**Kick-off: tea cabinet**

Our tea-table customers keep a kettle, a water jug and a clutter of tools on the floor beside them. They want one side cabinet that holds all of it and boils the water at hand height. Please design it: 300 a year, in a red-brown wood look to match the tables.

**Must fit**
- Tea tables 750 mm high: worktop within 20 mm of that.
- The trade's drop-in electric tea station. Its glass deck is 370 x 230 x 4 mm; its tray, 350 x 210 mm, hangs 60 mm below, with a hose nozzle 12 mm lower. It pumps from a jug.
- A 220 V, 10 A socket.
- The 18.9 litre jug: 270 mm across, 490 mm high, 200 N full. It stands hidden, in moving air.

**Targets**
- At most 900 mm wide and 580 mm deep, over handles and cord.
- At most 40 kg with the station, without water.
- Worktop: 400 x 400 mm free for a tea tray; carries 300 N. A guard at least 80 mm high on three sides takes a 100 N push.
- Jug floor: at most 1.5 mm of sag after years of standing load.
- A drawer with 40 N of tools: opens 250 mm with a pull under 25 N, and stays in at a 100 N tug.
- Two open compartments, 200 and 160 mm high, 100 N each.
- The jug door opens at least 150°. Its gaps stay under 4 mm and it never binds.
- Rooms run from 30 to 70% humidity. Floors are mopped wet. Half a litre spilled on top must not get below.
- The front should carry a traditional landscape or water motif.
- Works cost without the station: 4,000 yuan.

**Shop and suppliers**
We have saws, planers, a lathe, presses, a CNC router, sanding and a spray booth. Around us are timber and board merchants, metal stockists, casters, moulders, glass cutters, upholsterers, and hardware and appliance dealers.

# The design

### What the jug, the kettle and the weather ask for

The jug sets the heights and the station sets the top. The loads are 200 N on the jug floor for years, 100 N in each open compartment, 300 N on the top and 40 N in the drawer.

From 30 to 70% humidity, wood moisture moves about 4 points either side of its value in the shop. Cherry moves about 0.25% across the grain per point, so I allow 1% each way.

### Jug under the station, drawer beside it

| Choice | Taken | Rejected, and why |
|---|---|---|
| Layout | Two bays side by side, 800 wide | Drawer over the jug: floor 87 + jug 490 + rail 35 + drawer opening 103 + station 74 = 789 mm, above the 770 limit |
| Station | Long side front to back | Long side across: the 350 tray misses the 347.5 bay, and only 335 mm of worktop stays free |
| Carcass | Posts, rails and 9 mm panels | Solid board sides: 500 mm of depth moves 5 mm each way. 18 mm panels: 1.19 m² x 9 mm more x 600 kg/m³ = 6.4 kg, about 42 kg in all |
| Top | Mitred frame round a plywood panel | Solid boards: the 352 mm opening moves 3.5 mm, and the tray has 2 mm of play |
| Hinges | Butts with the pin 3 mm in front of the door | Cup hinges: a 35 mm cup doesn't fit in the 32 mm of stile outside the panel groove |

The jug stands below the spout, so it cannot siphon. The pump lifts about 860 mm, or 0.085 bar. The station is bought complete with a 1,350 W kettle and an 800 W pot: 2,150 W / 220 V = 9.8 A.

### Wood that matches and can still be carried

Cherry gives the colour. Rosewood at about 900 kg/m³ would add 10 kg over some 32 litres of solid wood. Wide flat pieces, except the door panel, are cherry-faced plywood, which saves timber and stays put.

### Joints that meet inside a post

Rails have tenons 19 x 9.8 x 20 mm in mortises with 0.1 mm a side, so the joints also position the runners. Long-rail tenons sit 7.5 mm toward the outer face. On the centre line their mortises would break into those of the side rails; here about 3 mm of wood remains between them.

### A floor that doesn't creep down

The 12 mm floor lies on ledges in the front and back rails. Alone over 410 mm it sags about 0.8 mm under the jug. A 40 x 23 mm batten beneath shares the load and brings that to 0.4 mm. The rails add 0.4 mm with the left floor loaded too. With 1.8 times for creep, the total is 1.4 mm; without the batten it would be about 2.2 mm.

### Keeping spills on top

The panel's tongue is gauged from its upper face and its shoulders are glued tight to the frame. The top is sanded flush and varnished as one. The deck sits in a 2 mm recess, stands 2 mm proud, and is sealed all round with silicone.

### A drawer on wooden runners

Metal slides would run more easily, but they cost more and aren't needed for 250 mm. The drawer weighs about 20 N. At 250 mm its load starts to tip it against the kickers above: 0.2 x (60 + 2 x 8) = 15 N of pull.

A nylon turn button behind the head rail overlaps the drawer back by 8 mm and stops it at 389 mm. A 100 N tug bends the button to about 26 MPa and draws its screw with about 125 N. A quarter turn frees the drawer.

### A door that breathes

The motif does the airing: a round medallion of pierced fish scales behind two hills. Cut plywood would show its layers, so the panel is solid. It is 274.5 mm wide and swells 2.7 mm; the grooves leave 2.5 mm on each side, with foam spacers to centre it.

### How each family is made

At 300 a year a 30,000 yuan mould would add 100 yuan to each cabinet in the first year, so nothing is moulded or cast for us.

| Pieces | Material | Process | What it asks of the shape |
|---|---|---|---|
| Posts, rails, uprights, bearers, battens | Cherry | Plane, saw, CNC rout | Cleared mortise corners, chamfered tenons |
| Panels, floors, shelf, drawer bottom | Cherry-faced plywood | Saw; rout the cord hole | Stock thickness, hidden edges |
| Top frame and panel | Cherry, plywood | Mitre, rout, glue, sand, varnish | Round corners in the opening; doweled mitres |
| Gallery | Cherry | Saw, mitre, bore, round over | One rail section, one slat |
| Door frame | Cherry | Mould, groove, mitre; plane the pull edge once glued | Profile runs right through |
| Door panel | Cherry, edge-glued | CNC carve and pierce | 4 mm webs, 1.5 mm corner radii |
| Drawer front, back, sides | Cherry | Rout dovetails and grooves | Rounded sockets |
| Foot caps | Brass tube 35 x 45 x 1 | Saw, tumble, polish | Stepped post foot |

Bought besides the station: hinges, ring pulls, magnetic catch and strike, turn button, glides, grommet, cord clip, suction strainer, wall strap, dowels, spacers, sealant, screws, washers and nuts. The 60 mm grommet passes the plug.

### Order of assembly

1. Glue the flat frames separately and let them set.
2. Stand the uprights and divider panel in the bottom frame; add the head frame, back panels, shelf frame and drawer frame.
3. Push on the left side, then the right. Fit caps and glides.
4. Wax the drawer's way, slide in the drawer and screw on its button.
5. Dowel on the finished top, then glue on slats and gallery.
6. Fit hinge leaves, catch, grommet and wall strap. Lower in the station, seal it, lead out and clip the cord.
7. Hang the door on its loose pins. Where the cabinet will stand, screw the strap's free end to the wall, push the cabinet back and pull the strap tight.

### Check against the brief

| Target | Verdict |
|---|---|
| Worktop height | Met: 755 mm |
| Width, depth | Met: 800 mm; 523 mm from ring pull to cord |
| Mass | About 36 kg estimated; to be weighed |
| Station fit | Met: 1 mm a side round the tray |
| 10 A socket | Not shown yet: kettle and pot alone draw 9.8 A. Before release the supplier must confirm that pump and motor stay within the last 50 W, or keep them from running while both heaters are on |
| Jug | Room met: 332 mm clear beside the catch, 410 deep, 588 high; airing through the door to be tested |
| Jug floor sag | About 1.4 mm estimated; shelf and drawer loads that reach the bottom rails through the uprights could take it past 1.5 mm, so to be tested. They shouldn't: at mid-rail they bring 40 N to each head rail, 300 N on top another 150 N, and head and top rail together would sink 190 N x 730³ / (4 x 10,300 MPa x 95 x 40³) = 0.3 mm. The bottom rails would sink over 0.4 mm there under the floors alone, so the uprights, glued into both, hold them up |
| Free worktop | Met: about 450 x 470 mm beside the kettle's spout |
| 300 N on top | Met by calculation: about 6 MPa in a 100 mm strip beside the opening, where plywood breaks at about 30 |
| Guard | Height met, 100 mm; 100 N push to be tested |
| Drawer pull | Missed once the wax has worn off: 15 N while waxed, about 30 N dry. Slippery polyethylene tape on unwaxed faces would keep friction near 0.2, but ordinary glue doesn't hold on it. How to fix it so that it neither peels nor buckles has to be worked out; the model has no tape yet |
| 100 N tug | Met by calculation: the button's 26 MPa compares with about 40 at which damp nylon yields, and the screw's 125 N with 108 x 0.5² x 3 x 11 = 890 N for its 11 mm in cherry |
| Compartments | Met: 230 and 185 mm; each shelf bearer sags about 0.1 mm |
| Door | Opening met: 189°. Gaps met: 0.8 to 3.2 mm on the pull side over the year, at the face, where the gap is narrowest. Never binding met by calculation: the back corner of a square pull edge would swing 27² / (2 x 344.5) = 1.06 mm wider than the closed door and could rub at 70% humidity. The edge slopes to take 1 mm off that corner, which leaves 0.8 - 0.06 = 0.74 mm; to be tested |
| Wet floors | End grain 5 mm and brass 2 mm off the floor; to be tested |
| Spill | To be tested |
| Motif | Met: fish scales and hills |
| Cost | Not costed; timber, bought parts and shop hours have to be added up against the 4,000 yuan before release. Plywood panels, sawn tube, wooden runners and catalogue fittings serve it |

Trade-offs I accept:
- The wall gets a hole. With the jug out, about 353 N x 240 / 355 = 240 N on the edge of the open door would tip a cabinet that stood free. That is a 24 kg child, so a bought strap ties the back head rail to the wall. With 400 N on the door it holds the back down with (400 x 355 - 353 x 240) / 490 = 117 N, shared by two screws.
- Past about 300 mm the drawer drags harder, and at its stop the front droops about 16 mm.
- The strike covers 70% of the catch.
- Square tails leave hidden voids in the rounded sockets.
- The drawer front's sloping borders need a wedge under the work.

To do next:

1. Try the strap with weight on the open door; no release before that.
2. Load the floor and swing the door at 70% humidity; release waits for this too.
3. Find a fixing for the tape, line the drawer's way and measure its pull unwaxed, also before release.
4. Get the supplier's answer on the pump and motor, and add up the cost, both before release.

design.py (build123d, millimetres) builds the pieces and their assembly, and ends with product, the parts list, where each made piece names the folder of its shop programs. Its other words: bodies: what moves as one, the first standing still; joins: how the copies of a body hold; joints: a tree, each at 0 in the pose drawn; after: joints that move first; holds_by: the pair that keeps a setting, or hand, or load; loose: taken away before the rest moves; stops: copies that meet at the end of a range; cables: drawn only; order: each copy with the way it comes from, and how far; show: about six seconds of the product at work; comes_out: pulls right out; slack: loose by nature, but captive; in_place: wound, tied or threaded where it sits; carries: the load of its use; yearly: how many are made in a year; spec: the ratings, loads, sizes and flows of such a product; turn: leaves its place by turning. Part 1 of 2:

FILE: design.py
"""Tea cabinet: a tenoned frame-and-panel carcass with a drawer, a pierced door, a gallery and a bought-in tea station."""
from collections import namedtuple
from math import atan2, degrees, hypot, radians, tan

from build123d import *


LEFT, RIGHT, FRONT, BACK = -1, 1, -1, 1
X, Y, Z = Vector(1, 0, 0), Vector(0, 1, 0), Vector(0, 0, 1)

# Carcass
WIDTH, DEPTH, HEIGHT = 800, 500, 755
POST_W, POST_D, EASE = 35, 45, 1
RAIL_H, HEAD_H, SILL_H, TOP_T = 35, 40, 45, 40
BOTTOM_Z, SHELF_Z, DRAWER_RAIL_Z = 52, 317, 537  # undersides of the rails
POST_H = HEIGHT - TOP_T
HEAD_Z, FLOOR_Z, DRAWER_Z = POST_H - HEAD_H, BOTTOM_Z + RAIL_H, DRAWER_RAIL_Z + RAIL_H
POST_X, POST_Y = (WIDTH - POST_W) / 2, (DEPTH - POST_D) / 2
LONG_L, CROSS_L = WIDTH - 2 * POST_W, DEPTH - 2 * POST_D
BAY_W, BAY_H, BAY_X = POST_X - POST_W, HEAD_Z - FLOOR_Z, POST_X / 2
CAP_H = 30
CAP_T, CAP_GLUE = 1, 0.3  # wall, and room a side for glue and swelling
GLIDE_R, GLIDE_H, GLIDE_WEB, CAP_LIFT = 15, 5, 3.5, 2  # glides keep end grain and brass off the floor

# Joinery
FIT, END_GAP, RUN_OUT = 0.2, 1, 10
MORTISE, TENON_W, TENON_L, TENON_Y = 10, 19, 20, 7.5  # blind tenons, set toward the outer face
STUB_L, LEAD_IN = 15, 1.5  # stub tenons of bearers and battens, and the chamfer on every tenon
CORNER_R, CORNER_IN = 2, 1.25  # a mortise's corners are cleared, so that all four faces of its tenon bear
PANEL_T, GROOVE_D = 9, 8  # plywood is measured over its veneers
SAW_PLAY, SHEET_PLAY = 0.4, 0.6  # at each sawn edge of a panel, and over plywood's thickness
SHELF_T, LEDGE = 12, 10  # shelves lie in rebates
BATTEN_W, BATTEN_H, FENCE_W = 40, RAIL_H - SHELF_T, 12.5
BATTEN_X, RUNNER_Z = (BAY_W - BATTEN_W) / 2, DRAWER_Z - BATTEN_H
INNER_D, INNER_TENON_Y = 25, 3  # short rails in front of the back panel
INNER_Y = (INNER_D - POST_D) / 2
DOWEL_D, SMALL_DOWEL_D, DOWEL_L = 8, 6, 30
SCREW_D, SCREW_L, PILOT_D = 3, 16, 2.1
CORD_D, CORD_HOLE_D, CORD_X, CORD_Z = 7, 60, 90, 500  # the grommet passes the plug
CLIP_T, CLIP_BORE, CLIP_SCREW_X = 1.5, 6.4, 9.5  # the clip squeezes the cord's sheath
CLIP_IN, CLIP_Z = 12, 600  # its screw, on the back upright

# Top and gallery
TOP_RAIL_W, TOP_PANEL_T = 50, 18  # mitred frame round a flush panel
TONGUE_T, TONGUE_DOWN = 6, 6  # gauged from the top face, whatever the sheet's thickness
TOP_R, WAIST_H, WAIST_D = 2, 7, 4
TOP_DOWEL_XS, TOP_MITRE_DOWELS = (-300, -100, 100, 300), ((22, 14), (38, 14))
GALLERY_H, GALLERY_W, GALLERY_T, GALLERY_R = 100, 30, 32, 5
GALLERY_INSET, GALLERY_SETBACK = 5, 66
GALLERY_X, GALLERY_Y = (WIDTH - GALLERY_W) / 2 - GALLERY_INSET, (DEPTH - GALLERY_W) / 2
GALLERY_L, GALLERY_POST_Y = DEPTH - GALLERY_SETBACK, GALLERY_SETBACK + (GALLERY_T - DEPTH) / 2
GALLERY_MITRE_DOWELS, GALLERY_FOOT_DOWELS = ((21, -7), (21, 7)), (-7, 7)
GALLERY_BACK_L = 2 * GALLERY_X + GALLERY_W
SLAT_W, SLAT_T, SLAT_R, SLAT_SUNK = 20, 15, 3, 10
SLAT_L = GALLERY_H - GALLERY_T + 2 * SLAT_SUNK
SLAT_PITCH, SLAT_PAIR_X, SIDE_SLAT_PITCH = 43, 302, 167
SLAT_XS = [k * SLAT_PITCH for k in (-1, 0, 1)] + [side * SLAT_PAIR_X + k * SLAT_PITCH / 2 for side in (LEFT, RIGHT) for k in (-1, 1)]
SLAT_YS = [GALLERY_POST_Y + k * SIDE_SLAT_PITCH for k in (1, 2)]

# Drawer
DRAWER_PLAY, HEADROOM, DRAWER_L = 1, 2, DEPTH - POST_D  # the sides swell into the headroom
DRAWER_W, DRAWER_H = BAY_W - 2 * DRAWER_PLAY, HEAD_Z - DRAWER_Z - HEADROOM
FRONT_T, SIDE_T, BACK_T, BACK_H, BOTTOM_T = 24, 14, 16, 96, 6
SIDE_L = DRAWER_L - FRONT_T - BACK_T
BORDER_W, FIELD_STEP, BORDER_FALL = 18, 2, 2
TAIL_ZS, TAIL_W, TAIL_L, TAIL_T, TAIL_ANGLE = (16, 48, 80), 20, 10, 8, 14  # half-blind dovetails
SOCKET_R, SOCKET_CHAMFER, ROOT_R = 6, 2, 1.5
FLARE = tan(radians(TAIL_ANGLE))
BUTTON_L, BUTTON_W, BUTTON_T, BUTTON_UP = 34, 14, 5, 12  # a turn button behind the head rail stops the drawer's back

# Door
DOOR_GAP, DOOR_T, STILE_W, DOOR_SWING = 2, 24, 40, 189
EDGE_SLOPE = 1  # taken off the pull edge's back corner, which would swing wider than the closed door
DOOR_W, DOOR_H, DOOR_Z = BAY_W - 2 * DOOR_GAP, BAY_H - 2 * DOOR_GAP, FLOOR_Z + BAY_H / 2
FLAT_W, MOULD_STEP, FLUTE_Y, FLUTE_R, FLUTE_D, BEAD_R = 26, 1.5, 32.5, 4, 2, 2
DOOR_PANEL_T, DOOR_PANEL_Z, SIDE_ROOM = 12, 11, 2.5  # thickness, its middle, room a side
SPACER_L, SPACER_XS = 25, (-180, 180)
DOOR_MITRE_DOWELS = ((18, DOOR_PANEL_Z), (26, DOOR_PANEL_Z))
MEDALLION_UP, PIERCED_R, RING_IN, RING_OUT, RELIEF, COVE_R = 28, 94, 96, 105, 3, 4
SCALE_PITCH, SCALE_RISE, SCALE_Y, WEB, WEB_R = 57, 30, 2.5, 4, 1.5
CUSP_R = 1.5  # the scales' points keep a cutter's radius
HILLS = [(-100, -70, 0), (-66, -54, 30), (-29, -13, 10), (9, -62, 22), (52, -22, 8), (100, -88, 0)]  # x, y, corner radius
HILL_LINE = [(-56, -61, 0), (-29, -31, 4), (8, -78, 30), (50, -39, 4), (65, -59, 0)]
LINE_W, LINE_D = 3, 1.5

# Fittings
HINGE_ZS, HINGE_L, KNUCKLE_R = (-168, 168), 60, 3
LEAF_W, LEAF_T, LEAF_R, PIN_D, HINGE_SCREW_ZS, HINGE_SCREW_Y = 17, 1.5, 5, 3, (-20, 0, 20), 9
HINGE_X, HINGE_Y = LONG_L / 2 - DOOR_GAP / 2, -DEPTH / 2 - KNUCKLE_R
CATCH_UP, CATCH_L, CATCH_W, CATCH_FOOT, CATCH_SCREW_ZS = 110, 26, 15, 2.5, (-18, 18)
STRIKE_T, STRIKE_IN = 1.5, 10
CATCH_Y = DOOR_T + STRIKE_T + CATCH_W / 2
PULL_UP, ROSE_R, EYE_R, EYE_OUT, PULL_R, PULL_WIRE = 57, 11, 4.5, 8, 12.5, 3
STUD_D, STUD_L, STUD_HOLE, WASHER_T = 4, 35, 4.5, 0.8  # M4
STRAP_W, STRAP_L, STRAP_T, STRAP_UP, STRAP_SCREW_YS = 20, 160, 1.5, 28, (0, 12)  # ties the back head rail to the wall

# Tea station: the standard 370 x 230 drop-in deck
DECK_W, DECK_L, DECK_T, DECK_R, DECK_X, DECK_SUNK = 230, 370, 4, 8, 225, 2
TRAY_W, TRAY_L, TRAY_H, TRAY_PLAY, SEAT_PLAY = 210, 350, 60, 1, 2
DECK_Z = HEIGHT - DECK_SUNK + DECK_T
TRAY_Z = DECK_Z - DECK_T - TRAY_H
VESSEL_X, VESSEL_Y, KETTLE_TURN, KETTLE_BASE_H, KETTLE_H, POT_BASE_H, POT_H = 203, 90, 191, 26, 157, 42, 104
KETTLE_R, POT_R, MOUTH_R = 80, 78, 44
VENT_D, VENT_R, VENT_PITCH = 3, 37, 18
SKIRT_R, SKIRT_H, LIP_Z, LIP_T, LIP_CATCH = 41.5, 7, -3.5, 0.6, 0.5  # the lid's silicone lip catches under the kettle's neck
COUPLER_R, COUPLER_H = 22, 8
COLUMN_X, COLUMN_H, COLLAR_H = 290, 164, 7
PIVOT_R, PIVOT_L = 8, 20
SPOUT_REACH, SPOUT_SWING = hypot(COLUMN_X - VESSEL_X, VESSEL_Y), degrees(atan2(VESSEL_Y, COLUMN_X - VESSEL_X))
WATER_D, ARM_Z, NOZZLE_Z = 6, 40, 23  # the water's way through the spout
HOSE_D, BARB_R, BARB_L = 9, 3.75, 12  # the hose's 6 bore is stretched over its barbs
STRAINER_R, STRAINER_H = 11, 30  # goes into the user's jug

# A pocket is sunk from its plane, its length along the plane's x; a bore runs from `at` along `way`.
Pocket = namedtuple("Pocket", "name plane length width depth radius")
Bore = namedtuple("Bore", "name at way d depth")


def mortise(face, at, along, length=TENON_L):
    return Pocket("mortise", Plane(at, along, face), TENON_W + FIT, MORTISE, length + END_GAP, CORNER_R)


def groove(face, at, along, length, panel=PANEL_T, depth=GROOVE_D, play=SHEET_PLAY):
    return Pocket("groove", Plane(at, along, face), length + panel + 2 * END_GAP, panel + play, depth, (panel + play) / 2)


def rebate(face, wall, outward, length, width, depth):
    """A step along a whole edge; `wall` is the middle of its shoulder."""
    plane = Plane(Vector(wall) + outward * (width + 2 * RUN_OUT) / 2, outward.cross(face), face)
    return Pocket("rebate", plane, length + 2 * RUN_OUT, width + 2 * RUN_OUT, depth, RUN_OUT)


def slat_socket(face, at):
    return Pocket("slat socket", Plane(at, X, face), SLAT_W + FIT, SLAT_T + FIT, SLAT_SUNK + SAW_PLAY, SLAT_R + FIT / 2)


def hinge_recess(face, at, along):
    return Pocket("hinge recess", Plane(at, along, face), HINGE_L + FIT, 2 * LEAF_W + FIT, LEAF_T, LEAF_R)


def dowel_hole(at, way, d):
    return Bore("dowel hole", Vector(at), way, d, DOWEL_L / 2 + END_GAP)


def pilot(at, way):
    return Bore("pilot hole", Vector(at), way, PILOT_D, SCREW_L + END_GAP)


def mitre_holes(length, places, d, ends=(-1, 1)):
    return [dowel_hole((end * (length / 2 - y), y, z), Vector(-end, -1).normalized(), d) for end in ends for y, z in places]


def sink(cuts):
    """Cuts pockets and bores into the piece being built."""
    for cut in cuts:
        with BuildSketch(Plane(cut.at, z_dir=-cut.way) if isinstance(cut, Bore) else cut.plane) as mouth:
            if isinstance(cut, Bore):
                Circle(cut.d / 2)
            elif cut.name == "mortise":
                Rectangle(cut.length, cut.width)
                with GridLocations(cut.length - 2 * CORNER_IN, cut.width - 2 * CORNER_IN, 2, 2):
                    Circle(cut.radius)
            elif cut.radius == cut.width / 2:
                SlotOverall(cut.length, cut.width)
            else:
                RectangleRounded(cut.length, cut.width, cut.radius)
        extrude(mouth.sketch, -cut.depth, mode=Mode.SUBTRACT)


def tenons(middle, along, across, shoulders, length=TENON_L):
    """Adds a chamfered tenon at each end of the piece being built."""
    with BuildSketch(Plane(middle, across, along)) as section:
        Rectangle(TENON_W, MORTISE - FIT)
    extrude(section.sketch, shoulders / 2 + length, both=True)
    first, *_, last = faces().sort_by(Axis(middle, along))
    chamfer(first.edges() + last.edges(), LEAD_IN)


def mitres(length, ends=(-1, 1)):
    for end in ends:
        split(bisect_by=Plane((end * length / 2, 0, 0), z_dir=(-end, -1, 0)))


def rail(length, depth, height, tenon_y, cuts):
    """A tenoned rail along x, with its underside at z = 0."""
    with BuildPart() as part:
        with BuildSketch(Plane.YZ):
            RectangleRounded(depth, height, EASE, align=(Align.CENTER, Align.MIN))
        extrude(amount=length / 2, both=True)
        tenons((0, tenon_y, RAIL_H / 2), X, Z, length)
        sink(cuts)
    return part.part


# Carcass

def short_rail_mortises(face, end, base):
    y, zs = (-TENON_Y, (SHELF_Z, DRAWER_RAIL_Z)) if end == FRONT else (INNER_Y + INNER_TENON_Y, (SHELF_Z, RUNNER_Z))
    return [mortise(face, (face.X * POST_W / 2, y, z + RAIL_H / 2 - base), Z) for z in zs]


def post_cuts(side, end):
    face, x, y = X * -side, -side * POST_W / 2, -end * POST_D / 2
    low, high = BOTTOM_Z + RAIL_H / 2, HEAD_Z + RAIL_H / 2
    cuts = [mortise(face, (x, end * TENON_Y, z), Z) for z in (low, high)]
    cuts += [mortise(Y * -end, (0, y, z), Z) for z in (low, high)]
    cuts += [groove(Y * -end, (0, y, (low + high) / 2), Z, high - low), pilot((0, 0, GLIDE_H), Z)]
    if side == LEFT:
        cuts += short_rail_mortises(face, end, 0)
    if end == BACK:
        cuts += [groove(face, (x, TENON_Y, (low + high) / 2), Z, high - low)]
    if (side, end) == (RIGHT, FRONT):
        cuts += [hinge_recess(face, (x, -y, DOOR_Z + z), Z) for z in HINGE_ZS]
        cuts += [pilot((x, HINGE_SCREW_Y - y, DOOR_Z + z + dz), X) for z in HINGE_ZS for dz in HINGE_SCREW_ZS]
    return cuts


def make_post(side, end):
    with BuildPart() as post:
        with BuildSketch(Plane.XY.offset(GLIDE_H)):
            Rectangle(POST_W - 2 * (CAP_T + CAP_GLUE), POST_D - 2 * (CAP_T + CAP_GLUE))
        extrude(amount=CAP_H - GLIDE_H)
        chamfer(post.edges().group_by(Axis.Z)[0], LEAD_IN)
        with BuildSketch(Plane.XY.offset(CAP_H)):
            RectangleRounded(POST_W, POST_D, EASE)
        extrude(amount=POST_H - CAP_H)
        sink(post_cuts(side, end))
    return post.part


def make_foot_cap():
    with BuildPart() as cap:
        with BuildSketch():
            Rectangle(POST_W, POST_D)
            Rectangle(POST_W - 2 * CAP_T, POST_D - 2 * CAP_T, mode=Mode.SUBTRACT)
        extrude(amount=CAP_H - CAP_LIFT)
    return cap.part


def upright_cuts(end):
    cuts = short_rail_mortises(-X, end, FLOOR_Z) + [groove(Y * -end, (0, -end * POST_D / 2, BAY_H / 2), Z, BAY_H)]
    if end == BACK:
        cuts += [groove(X * side, (side * POST_W / 2, TENON_Y, BAY_H / 2), Z, BAY_H) for side in (LEFT, RIGHT)]
        cuts += [pilot((POST_W / 2, CLIP_IN - POST_D / 2, CLIP_Z - FLOOR_Z), -X)]
    else:
        cuts += [pilot((POST_W / 2, CATCH_Y - POST_D / 2, BAY_H / 2 + CATCH_UP + z), -X) for z in CATCH_SCREW_ZS]
    return cuts


def make_upright(end):
    with BuildPart() as upright:
        with BuildSketch():
            RectangleRounded(POST_W, POST_D, EASE)
        extrude(amount=BAY_H)
        tenons((0, end * TENON_Y, BAY_H / 2), Z, X, BAY_H)
        sink(upright_cuts(end))
    return upright.part


def long_rail_cuts(end, edge, edge_z, batten_xs):
    """For the upright and back panels on one edge, and for the divider's rail and the battens on the inner face."""
    face, y, middle = Y * -end, -end * POST_D / 2, (0, end * TENON_Y, edge_z)
    cuts = [mortise(face, (0, y, RAIL_H / 2), Z), mortise(edge, middle, X)]
    cuts += [mortise(face, (x, y, BATTEN_H / 2), X, STUB_L) for x in batten_xs]
    return cuts + ([groove(edge, middle, X, LONG_L)] if end == BACK else [])


def bottom_rail_cuts(end):
    ledge = rebate(Z, (0, end * (LEDGE - POST_D / 2), RAIL_H), Y * -end, LONG_L, LEDGE, SHELF_T)
    return long_rail_cuts(end, Z, RAIL_H, (-BAY_X, BAY_X)) + [ledge]


def make_bottom_rail(end):
    return rail(LONG_L, POST_D, RAIL_H, end * TENON_Y, bottom_rail_cuts(end))


def head_rail_cuts(end):
    cuts = long_rail_cuts(end, -Z, 0, (-BAY_X - BATTEN_X, -BAY_X + BATTEN_X))
    cuts += [groove(Y * -end, (0, -end * POST_D / 2, GROOVE_D / 2), Z, GROOVE_D)]
    if end == FRONT:
        cuts += [pilot((-BAY_X, POST_D / 2, BUTTON_UP), -Y)]
    else:
        cuts += [pilot((-BAY_X, POST_D / 2, STRAP_UP - y), -Y) for y in STRAP_SCREW_YS]
    return cuts + [dowel_hole((x, 0, HEAD_H), -Z, DOWEL_D) for x in TOP_DOWEL_XS]


def make_head_rail(end):
    return rail(LONG_L, POST_D, HEAD_H, end * TENON_Y, head_rail_cuts(end))


def short_rail_cuts(end, shelf):
    y = POST_D / 2 if end == FRONT else -INNER_D / 2
    z = BATTEN_H / 2 + (RUNNER_Z - DRAWER_RAIL_Z if end == FRONT and not shelf else 0)
    cuts = [mortise(Y * -end, (side * BATTEN_X, y, z), X, STUB_L) for side in (LEFT, RIGHT)]
    return cuts + ([rebate(Z, (0, y + end * LEDGE, RAIL_H), Y * -end, BAY_W, LEDGE, SHELF_T)] if shelf else [])


def make_short_rail(end, shelf):
    depth, tenon_y = (POST_D, -TENON_Y) if end == FRONT else (INNER_D, INNER_TENON_Y)
    return rail(BAY_W, depth, RAIL_H, tenon_y, short_rail_cuts(end, shelf))


def cross_rail_cuts(upper):
    return [groove(-Z, (0, 0, 0), X, CROSS_L) if upper else groove(Z, (0, 0, SILL_H), X, CROSS_L)]


def make_cross_rail(upper):
    return rail(CROSS_L, POST_W, HEAD_H if upper else SILL_H, 0, cross_rail_cuts(upper))


def bearer_cuts():
    return [rebate(Z, (0, BATTEN_W / 2, RAIL_H), -Y, CROSS_L, BATTEN_W, SHELF_T)]


def make_bearer():
    """An L section: it carries the shelf's edge, or is the drawer's runner and side guide."""
    with BuildPart() as bearer:
        with Locations((0, FENCE_W / 2, RAIL_H / 2)):
            Box(CROSS_L, BATTEN_W + FENCE_W, RAIL_H)
        tenons((0, 0, BATTEN_H / 2), X, Y, CROSS_L, STUB_L)
        sink(bearer_cuts())
    return bearer.part


def make_batten():
    """Stiffens a floor, or is a kicker over the drawer's side."""
    with BuildPart() as batten:
        with Locations((0, 0, BATTEN_H / 2)):
            Box(CROSS_L, BATTEN_W, BATTEN_H)
        tenons((0, 0, BATTEN_H / 2), X, Y, CROSS_L, STUB_L)
    return batten.part


def panel(opening_w, opening_h, cuts=()):
    """Stands unglued in the grooves round an opening."""
    with BuildPart() as part:
        with BuildSketch():
            Rectangle(opening_w + 2 * (GROOVE_D - SAW_PLAY), opening_h + 2 * (GROOVE_D - SAW_PLAY), align=(Align.CENTER, Align.MIN))
        extrude(amount=PANEL_T / 2, both=True)
        sink(cuts)
    return part.part


def make_side_panel():
    return panel(CROSS_L, HEAD_Z - BOTTOM_Z - SILL_H)


def make_back_panel():
    return panel(BAY_W, BAY_H)


def cord_hole():
    return Bore("cord hole", Vector(CORD_X - BAY_X, CORD_Z - FLOOR_Z + GROOVE_D - SAW_PLAY, PANEL_T / 2), -Z, CORD_HOLE_D, PANEL_T)


def make_cord_panel():
    return panel(BAY_W, BAY_H, [cord_hole()])


def make_shelf():
    with BuildPart() as shelf:
        with BuildSketch():
            Rectangle(BAY_W - 2 * SAW_PLAY, CROSS_L + 2 * (LEDGE - SAW_PLAY))
        extrude(amount=SHELF_T)
    return shelf.part


# Top and gallery. A mitred member lies along x with its outer edge at y = 0; a frame's sides count 0 to 3, anticlockwise.

def frame_sides(width, height):
    return [Rot(0, 0, 90 * k) * Pos(0, -(width if k % 2 else height) / 2) for k in range(4)]


def top_rail_cuts(k):
    length = DEPTH if k % 2 else WIDTH
    cuts = [rebate(-Z, (0, WAIST_D, 0), -Y, length, WAIST_D, WAIST_H),
            groove(Y, (0, TOP_RAIL_W, TOP_T - TONGUE_DOWN - TONGUE_T / 2), X, length - TOP_RAIL_W, TONGUE_T, play=FIT)]
    if k % 2:
        side, inset = RIGHT if k == 1 else LEFT, WIDTH / 2 - GALLERY_X
        cuts += [slat_socket(Z, (side * y, inset, TOP_T)) for y in SLAT_YS]
        cuts += [dowel_hole((side * GALLERY_POST_Y + dy, inset, TOP_T), -Z, SMALL_DOWEL_D) for dy in GALLERY_FOOT_DOWELS]
    else:
        cuts += [dowel_hole((x, POST_D / 2, 0), Z, DOWEL_D) for x in TOP_DOWEL_XS]
    if k == 2:
        cuts += [slat_socket(Z, (x, DEPTH / 2 - GALLERY_Y, TOP_T)) for x in SLAT_XS]
    return cuts + mitre_holes(length, TOP_MITRE_DOWELS, DOWEL_D)


def make_top_rail(k):
    length = DEPTH if k % 2 else WIDTH
    with BuildPart() as member:
        with BuildSketch(Plane.YZ) as section:
            Rectangle(TOP_RAIL_W, TOP_T, align=Align.MIN)
            fillet(section.vertices().sort_by_distance((0, TOP_T))[0], TOP_R)
        extrude(amount=length / 2, both=True)
        mitres(length)
        sink(top_rail_cuts(k))
    return member.part

def top_panel_cuts():
    seat = Plane((DECK_X, 0, TOP_PANEL_T), X, Z)
    return [Pocket("deck seat", seat, DECK_W + 2 * SEAT_PLAY, DECK_L + 2 * SEAT_PLAY, DECK_SUNK, DECK_R + SEAT_PLAY),
            Pocket("tray opening", seat, TRAY_W + 2 * TRAY_PLAY, TRAY_L + 2 * TRAY_PLAY, TOP_PANEL_T, DECK_R + TRAY_PLAY)]


def make_top_panel():
    """Its routed shoulders are glued tight against the frame; the whole top is then sanded flush and varnished as one."""
    with BuildPart() as top:
        with BuildSketch() as field:
            Rectangle(WIDTH - 2 * TOP_RAIL_W, DEPTH - 2 * TOP_RAIL_W)
        extrude(amount=TOP_PANEL_T)
        with BuildSketch(Plane.XY.offset(TOP_PANEL_T - TONGUE_DOWN)):
            offset(field.sketch, GROOVE_D - SAW_PLAY, kind=Kind.INTERSECTION)
        extrude(amount=-TONGUE_T)
        sink(top_panel_cuts())
    return top.part


def rear_mitre_holes(length, inner, ends):
    """The gallery's rear corners are mitred in plan; `inner` is the side of z on which the rail's inner face lies."""
    return [dowel_hole((end * (length / 2 - z), GALLERY_T / 2 + y, inner * (z - GALLERY_W / 2)), Vector(-end, 0, -inner).normalized(), SMALL_DOWEL_D)
            for end in ends for z, y in GALLERY_MITRE_DOWELS]

def rear_mitres(length, inner, ends):
    for end in ends:
        split(bisect_by=Plane((end * (length - GALLERY_W) / 2, 0, 0), z_dir=(-end, 0, -inner)))


def gallery_side_cuts(side):
    cuts = [slat_socket(Y, (y - GALLERY_SETBACK / 2, GALLERY_T, 0)) for y in SLAT_YS]
    return cuts + mitre_holes(GALLERY_L, GALLERY_MITRE_DOWELS, SMALL_DOWEL_D, [-1]) + rear_mitre_holes(GALLERY_L, side, [1])


def make_gallery_side(side):
    with BuildPart() as member:
        Box(GALLERY_L, GALLERY_T, GALLERY_W, align=(Align.CENTER, Align.MIN, Align.CENTER))
        fillet(member.edges().group_by(Axis.Y)[0].sort_by(Axis.X)[:-1], GALLERY_R)
        mitres(GALLERY_L, [-1])
        rear_mitres(GALLERY_L, side, [1])
        sink(gallery_side_cuts(side))
    return member.part


def gallery_back_cuts():
    return [slat_socket(Y, (x, GALLERY_T, 0)) for x in SLAT_XS] + rear_mitre_holes(GALLERY_BACK_L, FRONT, (LEFT, RIGHT))


def make_gallery_back():
    with BuildPart() as member:
        Box(GALLERY_BACK_L, GALLERY_T, GALLERY_W, align=(Align.CENTER, Align.MIN, Align.CENTER))
        fillet(member.edges().filter_by(Axis.X).group_by(Axis.Y)[0], GALLERY_R)
        rear_mitres(GALLERY_BACK_L, FRONT, (LEFT, RIGHT))
        sink(gallery_back_cuts())
    return member.part


def gallery_post_cuts():
    feet = [dowel_hole((-GALLERY_H / 2, GALLERY_T / 2 + dy, 0), X, SMALL_DOWEL_D) for dy in GALLERY_FOOT_DOWELS]
    return feet + mitre_holes(GALLERY_H, GALLERY_MITRE_DOWELS, SMALL_DOWEL_D, [1])


def make_gallery_post():
    with BuildPart() as member:
        Box(GALLERY_H, GALLERY_T, GALLERY_W, align=(Align.CENTER, Align.MIN, Align.CENTER))
        fillet(member.edges().group_by(Axis.Y)[0].sort_by(Axis.X)[1:], GALLERY_R)
        mitres(GALLERY_H, [1])
        sink(gallery_post_cuts())
    return member.part


def make_slat():
    """Glued into the top first; its chamfered upper end then finds the rail's socket."""
    with BuildPart() as slat:
        with BuildSketch():
            RectangleRounded(SLAT_W, SLAT_T, SLAT_R)
        extrude(amount=SLAT_L)
        chamfer(slat.edges().group_by(Axis.Z)[-1], LEAD_IN)
    return slat.part


# Drawer. Each board lies with its inner face at z = 0 and its lower edge at y = 0.

def bottom_groove(length):
    return [groove(Z, (0, TAIL_ZS[0], 0), X, length, BOTTOM_T, SIDE_T - TAIL_T)]


def drawer_end(thickness, height):
    sockets = [(side * DRAWER_W / 2, z) for side in (LEFT, RIGHT) for z in TAIL_ZS]
    mouth_r = SOCKET_R - TAIL_L * FLARE + SOCKET_CHAMFER
    with BuildPart() as board:
        Box(DRAWER_W, height, thickness, align=(Align.CENTER, Align.MIN, Align.MAX))
        for z, r, amount, taper in ((-TAIL_L, SOCKET_R, TAIL_L, TAIL_ANGLE), (0, mouth_r, -SOCKET_CHAMFER, 45)):
            with BuildSketch(Plane.XY.offset(z)), Locations(sockets):
                RectangleRounded(2 * (TAIL_T + r), TAIL_W + 2 * (r - SOCKET_R), r)
            extrude(amount=amount, taper=taper, mode=Mode.SUBTRACT)
        sink(bottom_groove(DRAWER_W))
    return board.part


def drawer_pull_hole():
    return [Bore("pull hole", Vector(0, DRAWER_H / 2, -FRONT_T), Z, STUD_HOLE, FRONT_T)]


def make_drawer_front():
    face = Plane((0, DRAWER_H / 2, -FRONT_T))
    with BuildPart() as front:
        add(drawer_end(FRONT_T - FIELD_STEP - BORDER_FALL, DRAWER_H))
        with BuildSketch(face.offset(FIELD_STEP + BORDER_FALL)):
            Rectangle(DRAWER_W, DRAWER_H)
        with BuildSketch(face.offset(FIELD_STEP)) as field:
            Rectangle(DRAWER_W - 2 * BORDER_W, DRAWER_H - 2 * BORDER_W)
        loft(ruled=True)
        extrude(field.sketch, -FIELD_STEP)
        sink(drawer_pull_hole())
    return front.part


def make_drawer_back():
    return drawer_end(BACK_T, BACK_H)


def tail_outline():
    """One end of a drawer side, from its lower edge to its upper."""
    shoulder, tip = SIDE_L / 2, SIDE_L / 2 + TAIL_L - FIT
    narrow, wide = (TAIL_W - FIT) / 2 - TAIL_L * FLARE, (TAIL_W - FIT) / 2 - FIT * FLARE
    tails = [point for z in TAIL_ZS for point in ((shoulder, z - narrow), (tip, z - wide), (tip, z + wide), (shoulder, z + narrow))]
    return [(shoulder, 0), *tails, (shoulder, DRAWER_H)]


def make_drawer_side():
    with BuildPart() as side:
        with BuildSketch(Plane.XY.offset(-SIDE_T)) as outline:
            Polygon(*tail_outline(), *[(-x, y) for x, y in reversed(tail_outline())], align=None)
            fillet([v for v in outline.vertices() if abs(v.X) < SIDE_L / 2 + FIT and FIT < v.Y < BACK_H], ROOT_R)
        extrude(amount=TAIL_T)
        Box(SIDE_L, DRAWER_H, SIDE_T, align=(Align.CENTER, Align.MIN, Align.MAX))
        sink(bottom_groove(SIDE_L))
    return side.part


def make_drawer_bottom():
    with BuildPart() as bottom:
        Box(DRAWER_W - 2 * TAIL_T - END_GAP, SIDE_L + 2 * (SIDE_T - TAIL_T) - END_GAP, BOTTOM_T)
    return bottom.part


# Door. It lies on its back: side 1 is the hinge stile and side 3 the pull stile.

def door_member_cuts(k):
    length = DOOR_H if k % 2 else DOOR_W
    cuts = [groove(Y, (0, STILE_W, DOOR_PANEL_Z), X, length - STILE_W, DOOR_PANEL_T)]
    if k == 1:
        cuts += [hinge_recess(-Y, (x, 0, DOOR_T), X) for x in HINGE_ZS]
        cuts += [pilot((x + dx, 0, DOOR_T - HINGE_SCREW_Y), Y) for x in HINGE_ZS for dx in HINGE_SCREW_ZS]
    if k == 3:
        cuts += [Bore("pull hole", Vector(-PULL_UP, FLAT_W / 2, DOOR_T), -Z, STUD_HOLE, DOOR_T), pilot((-CATCH_UP, STRIKE_IN, 0), Z)]
    return cuts + mitre_holes(length, DOOR_MITRE_DOWELS, SMALL_DOWEL_D)


def slope_pull_edge(k):
    """The pull edge is planed once the frame is glued, so the slope takes the rails' tips too."""
    x, inward = {0: (-DOOR_W / 2, X), 2: (DOOR_W / 2, -X), 3: (0, Y)}[k]
    split(bisect_by=Plane((x, 0, DOOR_T), z_dir=inward * DOOR_T + Z * EDGE_SLOPE))


def make_door_member(k):
    length, step = DOOR_H if k % 2 else DOOR_W, DOOR_T - MOULD_STEP
    with BuildPart() as member:
        with BuildSketch(Plane.YZ) as section:
            Rectangle(STILE_W, step, align=Align.MIN)
            Rectangle(FLAT_W, DOOR_T, align=Align.MIN)
            fillet(section.vertices().sort_by_distance((STILE_W, step))[0], BEAD_R)
            with Locations((FLUTE_Y, step - FLUTE_D + FLUTE_R)):
                Circle(FLUTE_R, mode=Mode.SUBTRACT)
        extrude(amount=length / 2, both=True)
        mitres(length)
        if k != 1:
            slope_pull_edge(k)
        sink(door_member_cuts(k))
    return member.part


def rounded_line(points):
    with BuildLine() as line:
        FilletPolyline([(x, y) for x, y, _ in points], radius=[r for *_, r in points[1:-1]])
    return line.wire()


def fish_scales():
    """The medallion's openings: each row of scales overlaps the row above, and two hills stand in front."""
    with BuildSketch() as scales:
        for row in range(3, -3, -1):
            with Locations((0, SCALE_Y + row * SCALE_RISE)), GridLocations(SCALE_PITCH, 0, 4 if row % 2 else 5, 1):
                Circle((SCALE_PITCH + WEB) / 2, mode=Mode.SUBTRACT if row < 3 else Mode.PRIVATE)
                Circle((SCALE_PITCH - WEB) / 2)
        Circle(PIERCED_R, mode=Mode.INTERSECT)
        with BuildLine():
            add(rounded_line(HILLS))
            Polyline(HILLS[0][:2], (-RING_OUT, -RING_OUT), (RING_OUT, -RING_OUT), HILLS[-1][:2])
        make_face(mode=Mode.SUBTRACT)
    return [Face(face.outer_wire().offset_2d(-CUSP_R).offset_2d(CUSP_R)) for face in scales.faces() if face.area > 4 * WEB**2]


def make_door_panel():
    """Solid boards, edge-glued with the grain upright, that float in the frame. The origin is the medallion's centre, on the panel's face."""
    hidden = 2 * (STILE_W - GROOVE_D)
    openings, hill_line = fish_scales(), Face(rounded_line(HILL_LINE).offset_2d(LINE_W / 2))
    with BuildPart() as board:
        with BuildSketch(), Locations((0, -MEDALLION_UP)):
            Rectangle(DOOR_W - hidden - 2 * SIDE_ROOM, DOOR_H - hidden - 2 * SAW_PLAY)
        extrude(amount=-DOOR_PANEL_T)
        with BuildSketch(Plane.XZ) as relief:
            Rectangle(RING_OUT + COVE_R, RELIEF, align=(Align.MIN, Align.MAX))
            with Locations((RING_OUT + COVE_R, COVE_R - RELIEF)):
                Circle(COVE_R)
            with Locations(((RING_IN + RING_OUT) / 2, -RELIEF)):
                SlotOverall(RING_OUT - RING_IN, 2 * RELIEF, mode=Mode.SUBTRACT)
        revolve(axis=Axis.Z, mode=Mode.SUBTRACT)
        extrude(openings, DOOR_PANEL_T, dir=-Z, mode=Mode.SUBTRACT)
        fret = max(board.faces().filter_by(Plane.XY).filter_by_position(Axis.Z, -RELIEF - FIT, -FIT), key=lambda face: len(face.inner_wires()))
        fillet([edge for wire in fret.inner_wires() for edge in wire.edges()], WEB_R)
        extrude(hill_line, RELIEF + LINE_D, dir=-Z, mode=Mode.SUBTRACT)
    return board.part


# Bought fittings

def turned(*profile):
    """A solid of revolution about z, from (radius, height) corners."""
    with BuildPart() as part:
        with BuildSketch(Plane.XZ):
            Polygon(*profile, align=None)
        revolve(axis=Axis.Z)
    return part.part


def make_dowel(d):
    with BuildPart() as dowel:
        Cylinder(d / 2, DOWEL_L)
        chamfer(dowel.edges().filter_by(GeomType.CIRCLE), 1)
    return dowel.part


def make_panel_spacer():
    """Foam in the stiles' grooves keeps the door panel centred and quiet; it is drawn squeezed."""
    with BuildPart() as spacer:
        Box(SPACER_L, SIDE_ROOM, DOOR_PANEL_T)
    return spacer.part


def make_screw():
    with BuildPart() as screw:
        add(turned((0, -SCREW_L), (SCREW_D / 2, 1.2 * SCREW_D - SCREW_L), (SCREW_D / 2, -SCREW_D / 2), (SCREW_D, 0), (0, 0)))
        with PolarLocations(0, 2, angular_range=180):
            Box(SCREW_D, 0.7, 2, mode=Mode.SUBTRACT)
    return screw.part


def make_hinge_leaf(side):
    """The right leaf has three knuckles and goes on the post; the left has two and goes on the door."""
    face, knuckle = Plane((side * DOOR_GAP / 2, 0, 0), Y, X * -side), HINGE_L / 5
    with BuildPart() as leaf:
        with BuildSketch(face) as plate:
            Rectangle(KNUCKLE_R + LEAF_W, HINGE_L, align=(Align.MIN, Align.CENTER))
            fillet(plate.vertices().group_by(Axis.X)[-1], LEAF_R)
        extrude(amount=-LEAF_T)
        Cylinder(KNUCKLE_R, HINGE_L)
        with Locations([(0, 0, k * knuckle) for k in ((-1, 1) if side == RIGHT else (-2, 0, 2))]):
            Box(2 * KNUCKLE_R + 0.4, 2 * KNUCKLE_R + 0.4, knuckle + 0.1, mode=Mode.SUBTRACT)
        Cylinder(PIN_D / 2 + 0.05, HINGE_L, mode=Mode.SUBTRACT)
        with Locations(face), Locations([(KNUCKLE_R + HINGE_SCREW_Y, z) for z in HINGE_SCREW_ZS]):
            CounterSinkHole(SCREW_D / 2 + FIT, SCREW_D, counter_sink_angle=90)
    return leaf.part


def make_hinge_pin():
    top = HINGE_L / 2
    return turned((0, -top), (PIN_D / 2, -top), (PIN_D / 2, top), (2.5, top), (2, top + 1.5), (0, top + 1.5))


def make_catch():
    with BuildPart() as catch:
        for length, height in ((CATCH_L + 20, CATCH_FOOT), (CATCH_L, CATCH_W)):
            with BuildSketch():
                RectangleRounded(length, CATCH_W, 1)
            extrude(amount=height)
        with Locations([(x, 0, CATCH_FOOT) for x in CATCH_SCREW_ZS]):
            CounterSinkHole(SCREW_D / 2 + FIT, SCREW_D, counter_sink_angle=90)
    return catch.part


def make_strike():
    with BuildPart() as strike:
        with BuildSketch():
            RectangleRounded(CATCH_W, CATCH_L, 2)
        extrude(amount=-STRIKE_T)
        CounterSinkHole(SCREW_D / 2 + FIT, SCREW_D, counter_sink_angle=90)
    return strike.part


def make_pull_eye():
    """A petalled rosette, and an eye on an M4 stud."""
    with BuildPart() as eye:
        with BuildSketch():
            Circle(ROSE_R - 2)
            with PolarLocations(ROSE_R - 2, 12):
                Circle(2)
        extrude(amount=1.5)
        add(turned((0, -STUD_L), (STUD_D / 2, -STUD_L), (STUD_D / 2, 1), (ROSE_R - 2.5, 1), (6, 3), (2.5, 3.5), (2.5, EYE_OUT), (0, EYE_OUT)))
        with Locations((0, 0, EYE_OUT)):
            Sphere(EYE_R, rotation=(0, 0, 90))
            Cylinder(EYE_R / 2, 2 * EYE_R, rotation=(0, 90, 0), mode=Mode.SUBTRACT)
    return eye.part


def make_pull_ring():
    with BuildPart() as ring:
        Torus(PULL_R, PULL_WIRE / 2)
    return ring.part


def make_washer():
    return turned((2.15, 0), (4.5, 0), (4.5, WASHER_T), (2.15, WASHER_T))


def make_nut():
    with BuildPart() as nut:
        with BuildSketch():
            RegularPolygon(3.5, 6, major_radius=False)
            Circle(STUD_D / 2, mode=Mode.SUBTRACT)
        extrude(amount=3.2)
        add(turned((STUD_D / 2, 3.2), (3.3, 3.2), (2.8, 5), (STUD_D / 2, 5)))
    return nut.part


def make_grommet():
    sleeve = (CORD_HOLE_D - FIT) / 2
    return turned((sleeve - 1.5, -PANEL_T - 3), (sleeve, -PANEL_T - 3), (sleeve, 0), (sleeve + 4, 0), (sleeve + 3, 2), (sleeve, 2), (sleeve - 1.5, 0.5))


def make_cord_clip():
    """A P-clip: it opens to go round the cord, and its screw draws the two leaves together."""
    with BuildPart() as clip:
        with BuildSketch(Plane.XZ):
            Rectangle(CLIP_SCREW_X + 5, 2 * CLIP_T + FIT, align=Align.MIN)
            with Locations((0, CLIP_T + CLIP_BORE / 2)):
                Circle(CLIP_T + CLIP_BORE / 2)
                Circle(CLIP_BORE / 2, mode=Mode.SUBTRACT)
            with Locations((0, CLIP_T)):
                Rectangle(CLIP_SCREW_X + 5, FIT, align=Align.MIN, mode=Mode.SUBTRACT)
        extrude(amount=5, both=True)
        with Locations((CLIP_SCREW_X, 0, 2 * CLIP_T + FIT)):
            CounterSinkHole(SCREW_D / 2 + FIT, SCREW_D, counter_sink_angle=90)
    return clip.part


def make_turn_button():
    with BuildPart() as button:
        with BuildSketch(), Locations((0, (BUTTON_L - BUTTON_W) / 2)):
            SlotOverall(BUTTON_L, BUTTON_W, rotation=90)
        extrude(amount=-BUTTON_T)
        CounterSinkHole(SCREW_D / 2 + FIT, SCREW_D, counter_sink_angle=90)
    return button.part


def make_wall_strap():
    """It is drawn hanging: its free end goes to the wall, and its buckle takes up the slack."""
    with BuildPart() as strap:
        with BuildSketch(), Locations((0, (STRAP_L - STRAP_W) / 2)):
            SlotOverall(STRAP_L, STRAP_W, rotation=90)
        extrude(amount=-STRAP_T)
        with Locations((0, STRAP_L / 2, -STRAP_T)):
            Box(STRAP_W + 6, 20, 5, align=(Align.CENTER, Align.CENTER, Align.MIN))
        with Locations([(0, y, 0) for y in (*STRAP_SCREW_YS, STRAP_L - STRAP_W)]):
            CounterSinkHole(SCREW_D / 2 + FIT, SCREW_D, counter_sink_angle=90)
    return strap.part


def make_glide():
    with BuildPart() as glide:
        Cylinder(GLIDE_R, GLIDE_H, align=(Align.CENTER, Align.CENTER, Align.MIN))
        fillet(glide.edges().sort_by(Axis.Z)[-1], CAP_LIFT)
        with Locations((0, 0, GLIDE_WEB)):
            CounterSinkHole(SCREW_D / 2 + FIT, SCREW_D, counter_sink_angle=90)
    return glide.part


def make_sealant():
    """Run in wet round the deck, so that spills reach neither the plywood's edge nor the tray."""
    with BuildPart() as bead:
        with BuildSketch():
            RectangleRounded(DECK_W + 2 * SEAT_PLAY, DECK_L + 2 * SEAT_PLAY, DECK_R + SEAT_PLAY)
            RectangleRounded(DECK_W, DECK_L, DECK_R, mode=Mode.SUBTRACT)
        extrude(amount=-DECK_SUNK)
    return bead.part


# The bought tea station, by its outside

def waterway(*corners):
    """Bores from corner to corner."""
    points = [Vector(corner) for corner in corners]
    return [Bore("waterway", a, (b - a).normalized(), WATER_D, (b - a).length + WATER_D * 0.6) for a, b in zip(points, points[1:])]


def make_station():
    with BuildPart() as station:
        for width, length, depth in ((DECK_W, DECK_L, DECK_T), (TRAY_W, TRAY_L, DECK_T + TRAY_H)):
            with BuildSketch():
                RectangleRounded(width, length, DECK_R)
            extrude(amount=-depth)
        with BuildSketch(), Locations([(VESSEL_X - DECK_X, end * VESSEL_Y) for end in (FRONT, BACK)]):
            Circle(COUPLER_R)
        extrude(amount=COUPLER_H, taper=35)
        with Locations((COLUMN_X - DECK_X, 0, COLUMN_H)):
            add(turned((0, -COLUMN_H), (17, -COLUMN_H), (17, -24), (26, -18), (27, -2), (25, 0),
                       (PIVOT_R + 0.1, 0), (PIVOT_R + 0.1, -PIVOT_L), (0, -PIVOT_L)))
        inlet, column, pump_z = BAY_X - DECK_X, COLUMN_X - DECK_X, -TRAY_H / 2
        with Locations((inlet, 0, TRAY_Z - DECK_Z - BARB_L / 2)):
            Cylinder(BARB_R, BARB_L)
        sink(waterway((inlet, 0, TRAY_Z - DECK_Z - BARB_L), (inlet, 0, pump_z), (column, 0, pump_z), (column, 0, COLUMN_H)))
    return station.part


def make_spout_collar():
    return turned((WATER_D / 2, -PIVOT_L), (PIVOT_R, -PIVOT_L), (PIVOT_R, 0), (16, 0), (16, COLLAR_H), (WATER_D / 2, COLLAR_H))


def spout_waterway():
    return waterway((0, 0, 0), (0, 0, ARM_Z), (-SPOUT_REACH, 0, ARM_Z), (-SPOUT_REACH, 0, NOZZLE_Z))


def make_spout_arm():
    rows = [(22, 40, 6, 4), (14, 39, 18, 8), (0, 39, 23, 9), (-35, 41, 20, 10), (-70, 45, 16, 9), (-105, 44, 13, 8), (-130, 40, 11, 7), (-140, 37, 5, 3)]
    with BuildPart() as arm:
        for x, z, half_width, half_height in rows:
            with BuildSketch(Plane.YZ.offset(x)), Locations((0, z)):
                Ellipse(half_width, half_height)
        loft()
        sink(spout_waterway())
    return arm.part


def make_spout_neck():
    """The neck, the web under the arm, and the nozzle."""
    with BuildPart() as neck:
        add(turned((0, 0), (15, 0), (16, 16), (19, 37), (0, 37)))
        with BuildSketch(Plane.XZ):
            with BuildLine():
                Spline((-10, 0), (-40, 14), (-75, 31), (-133, 30))
                Polyline((-133, 30), (-133, 38), (-70, 43), (-10, 36), (-10, 0))
            make_face()
        extrude(amount=7, both=True)
        with Locations((-SPOUT_REACH, 0, NOZZLE_Z + 7)):
            Cylinder(4.5, 14)
        add(make_spout_arm(), mode=Mode.SUBTRACT)
        sink(spout_waterway())
    return neck.part

def make_heater_base(radius, height):
    socket_r, socket_h = COUPLER_R + FIT, COUPLER_H + END_GAP
    return turned((0, socket_h), (socket_r, socket_h), (socket_r, 0), (radius - 12, 0), (radius - 1, 7), (radius, height), (0, height))


def kettle_belly(wall):
    with BuildPart() as belly:
        with BuildSketch(Plane.XZ):
            with BuildLine():
                side = Spline((KETTLE_R - wall, KETTLE_BASE_H + wall), (78 - wall, 67), (69 - wall, 115), (55 - wall, 151 - wall))
                Polyline(side @ 1, (MOUTH_R + 1 - wall, KETTLE_H - 2 - wall), (MOUTH_R + 1 - wall, KETTLE_H), (0, KETTLE_H), (0, KETTLE_BASE_H + wall), side @ 0)
            make_face()
        revolve(axis=Axis.Z)
    return belly.part


def kettle_spout(wall):
    rows = [(60, 84, 10, 20), (80, 89, 25, 18), (95, 106, 62, 13.5), (101, 130, 75, 10.5), (107, 148, 62, 8.5), (114, 159, 55, 8)]
    with BuildPart() as spout:
        for x, z, rise, radius in rows:
            with BuildSketch(Pos(x, 0, z) * Rot(0, 90 - rise, 0)):
                Circle(radius - wall)
        loft()
    return spout.part


def make_kettle():
    with BuildPart() as kettle:
        add([kettle_belly(0), kettle_spout(0)])
        with Locations((0, 0, KETTLE_BASE_H + 2.5)):
            Torus(KETTLE_R - 0.5, 2)  # the bead of the floor's seam
        add([kettle_belly(1), kettle_spout(1)], mode=Mode.SUBTRACT)
    return kettle.part


def make_kettle_handle():
    with BuildPart() as handle:
        with BuildLine(Plane.XZ) as bow:
            Spline((-48, 140), (-85, 141), (-112, 120), (-123, 86), (-111, 64), (-72, 64))
        with BuildSketch(Plane(bow.line @ 0, Y, bow.line % 0)):
            Ellipse(8.5, 5)
        sweep()
        add(kettle_belly(0), mode=Mode.SUBTRACT)
    return handle.part


def make_lid(rim_r, seat_r, dome_h):
    """A domed lid with the fill hole through its knob."""
    with BuildPart() as lid:
        with BuildSketch(Plane.XZ):
            with BuildLine():
                RadiusArc((rim_r, 2), (17, dome_h), -rim_r**2 / (3 * dome_h))
                Polyline((17, dome_h), (17, dome_h + 4), (23, dome_h + 8), (22, dome_h + 13), (13, dome_h + 13), (7, dome_h + 5), (7, dome_h - 2),
                         (seat_r - 2, 0), (seat_r - 2, -2), (seat_r - 1, -2), (seat_r, 0), (rim_r, 0), (rim_r, 2))
            make_face()
        revolve(axis=Axis.Z)
    return lid.part

def make_kettle_lid():
    with BuildPart() as lid:
        add(make_lid(MOUTH_R + 1, MOUTH_R - FIT, 16))
        add(turned((SKIRT_R - 1, 1), (SKIRT_R + 1, 1), (SKIRT_R + 1, -2), (SKIRT_R, -2), (SKIRT_R, -SKIRT_H), (SKIRT_R + 1, -SKIRT_H), (SKIRT_R - 1, -SKIRT_H - 2)))
        with PolarLocations(VENT_R, 3, -VENT_PITCH, 3 * VENT_PITCH):
            Hole(VENT_D / 2)
    return lid.part


def make_lid_seal():
    """Its lip keeps the lid on while the kettle pours, and folds when the knob is pulled."""
    band, lip = SKIRT_R + 1, MOUTH_R + LIP_CATCH
    return turned((SKIRT_R, -2), (band, -2), (band, LIP_Z), (lip, LIP_Z), (lip, LIP_Z - LIP_T), (band, LIP_Z - LIP_T), (band, -SKIRT_H), (SKIRT_R, -SKIRT_H))


def make_pot():
    return turned((0, POT_BASE_H), (POT_R, POT_BASE_H), (POT_R, 90), (86, 99), (98, POT_H - 2), (98, POT_H), (84, POT_H), (84, 99),
                  (POT_R - 1, 91), (POT_R - 1, POT_BASE_H + 1), (0, POT_BASE_H + 1))


def make_plug():
    with BuildPart() as plug:
        Box(34, 24, 32)
        fillet(plug.edges().filter_by(Axis.Y), 8)
        with Locations([Rot(0, 120 * side, 0) * Pos(0, 21, 7.9) for side in (LEFT, RIGHT)]):
            Box(6.4, 18, 1.5)
        with Locations((0, 22.5, 10.3)):
            Box(1.5, 21, 6.4)
    return plug.part


def make_strainer():
    with BuildPart() as strainer:
        add(turned((0, 0), (STRAINER_R, 0), (STRAINER_R, 12), (BARB_R, STRAINER_H - BARB_L), (BARB_R, STRAINER_H), (0, STRAINER_H)))
        sink(waterway((0, 0, STRAINER_H), (0, 0, 6)) + waterway((-STRAINER_R, 0, 6), (STRAINER_R, 0, 6)))
    return strainer.part


def mitre_dowels(sides, cuts_of):
    """The places of the two dowels in the +x end of each side of a frame."""
    return [side * Plane(hole.at, z_dir=hole.way).location for k, side in enumerate(sides) for hole in cuts_of(k)[-2:]]


CLIP = Plane((POST_W / 2, CROSS_L / 2 + CLIP_IN - CLIP_SCREW_X, CLIP_Z), Y, X).location
BUTTON = Pos(-BAY_X, BUTTON_T - CROSS_L / 2, HEAD_Z + BUTTON_UP) * Rot(-90, 0, 0)
STRAP = Pos(-BAY_X, DEPTH / 2 + STRAP_T, HEAD_Z + STRAP_UP) * Rot(-90, 0, 0)
PLUG_AT = Vector(CORD_X, DEPTH / 2 + 70, 16)  # on the floor behind the cabinet
DOOR = Pos(BAY_X, DOOR_T - DEPTH / 2, DOOR_Z) * Rot(90, 0, 0)
PULLS = [Pos(-BAY_X, -DEPTH / 2, DRAWER_Z + DRAWER_H / 2) * Rot(90, 0, 0), DOOR * Pos((FLAT_W - DOOR_W) / 2, PULL_UP, DOOR_T)]

if __name__ == "__main__":
    across, standing, flipped = Rot(0, 0, 90), Rot(90, 0, 0), Rot(180, 0, 0)
    walls = (-POST_X, 0, POST_X)
    top = [Pos(0, 0, POST_H) * side for side in frame_sides(WIDTH, DEPTH)]
    door = [DOOR * side for side in frame_sides(DOOR_W, DOOR_H)]
    drawer_middle = Pos(-BAY_X, FRONT_T + (SIDE_L - DEPTH) / 2, DRAWER_Z)
    drawer = [drawer_middle * side * Rot(90, 180, 0) for side in frame_sides(DRAWER_W - 2 * SIDE_T, SIDE_L)]
    gallery_sides = [Plane((side * GALLERY_X, GALLERY_SETBACK / 2, HEIGHT + GALLERY_H), Y, -X).location for side in (LEFT, RIGHT)]
    gallery_posts = [Plane((side * GALLERY_X, GALLERY_SETBACK - DEPTH / 2, HEIGHT + GALLERY_H / 2), Z, -X).location for side in (LEFT, RIGHT)]
    gallery_back = Pos(0, GALLERY_Y, HEIGHT + GALLERY_H) * Rot(-90, 0, 0)
    feet = [Pos(side * POST_X, end * POST_Y, GLIDE_H) for end in (FRONT, BACK) for side in (LEFT, RIGHT)]
    hinges = [Pos(HINGE_X, HINGE_Y, DOOR_Z + z) for z in HINGE_ZS]
    catch = Pos(POST_W / 2, CATCH_Y - DEPTH / 2, DOOR_Z + CATCH_UP) * Rot(0, 90, 0)
    strike = DOOR * Pos(STRIKE_IN - DOOR_W / 2, CATCH_UP, -STRIKE_T) * flipped
    washers = [pull * flipped * Pos(0, 0, wood) for pull, wood in zip(PULLS, (FRONT_T, DOOR_T))]
    spout = Pos(COLUMN_X, 0, DECK_Z + COLUMN_H + COLLAR_H)
    kettle, pot = Pos(VESSEL_X, -VESSEL_Y, DECK_Z) * Rot(0, 0, KETTLE_TURN), Pos(VESSEL_X, VESSEL_Y, DECK_Z)
    bearer, batten, slat, screw = make_bearer(), make_batten(), make_slat(), make_screw()
    dowel, small_dowel = make_dowel(DOWEL_D), make_dowel(SMALL_DOWEL_D)
    assembly = Compound(children=[
        Pos(-POST_X, -POST_Y) * make_post(LEFT, FRONT),  # Front left post-1
        Pos(POST_X, -POST_Y) * make_post(RIGHT, FRONT),  # Front right post-1
        Pos(-POST_X, POST_Y) * make_post(LEFT, BACK),  # Back left post-1
        Pos(POST_X, POST_Y) * make_post(RIGHT, BACK),  # Back right post-1
        *[foot * Pos(0, 0, CAP_LIFT - GLIDE_H) * make_foot_cap() for foot in feet],  # Foot cap
        *[foot * flipped * make_glide() for foot in feet],  # Glide
        Pos(0, -POST_Y, FLOOR_Z) * make_upright(FRONT),  # Front upright-1
        Pos(0, POST_Y, FLOOR_Z) * make_upright(BACK),  # Back upright-1
        Pos(0, -POST_Y, BOTTOM_Z) * make_bottom_rail(FRONT),  # Front bottom rail-1
        Pos(0, POST_Y, BOTTOM_Z) * make_bottom_rail(BACK),  # Back bottom rail-1
        Pos(0, -POST_Y, HEAD_Z) * make_head_rail(FRONT),  # Front head rail-1
        Pos(0, POST_Y, HEAD_Z) * make_head_rail(BACK),  # Back head rail-1
        Pos(-BAY_X, -POST_Y, SHELF_Z) * make_short_rail(FRONT, shelf=True),  # Front shelf rail-1
        Pos(-BAY_X, POST_Y + INNER_Y, SHELF_Z) * make_short_rail(BACK, shelf=True),  # Back shelf rail-1
        Pos(-BAY_X, -POST_Y, DRAWER_RAIL_Z) * make_short_rail(FRONT, shelf=False),  # Front drawer rail-1
        Pos(-BAY_X, POST_Y + INNER_Y, RUNNER_Z) * make_short_rail(BACK, shelf=False),  # Back drawer rail-1
        *[Pos(x, 0, BOTTOM_Z) * across * make_cross_rail(upper=False) for x in walls],  # Lower cross rail
        *[Pos(x, 0, HEAD_Z) * across * make_cross_rail(upper=True) for x in walls],  # Upper cross rail
        *[Pos(side * BATTEN_X - BAY_X, 0, SHELF_Z) * Rot(0, 0, -90 * side) * bearer for side in (LEFT, RIGHT)],  # Bearer
        *[Pos(side * BATTEN_X - BAY_X, 0, RUNNER_Z) * Rot(0, 0, -90 * side) * bearer for side in (LEFT, RIGHT)],  # Runner
        *[Pos(side * BAY_X, 0, BOTTOM_Z) * across * batten for side in (LEFT, RIGHT)],  # Batten
        *[Pos(side * BATTEN_X - BAY_X, 0, HEAD_Z) * across * batten for side in (LEFT, RIGHT)],  # Kicker
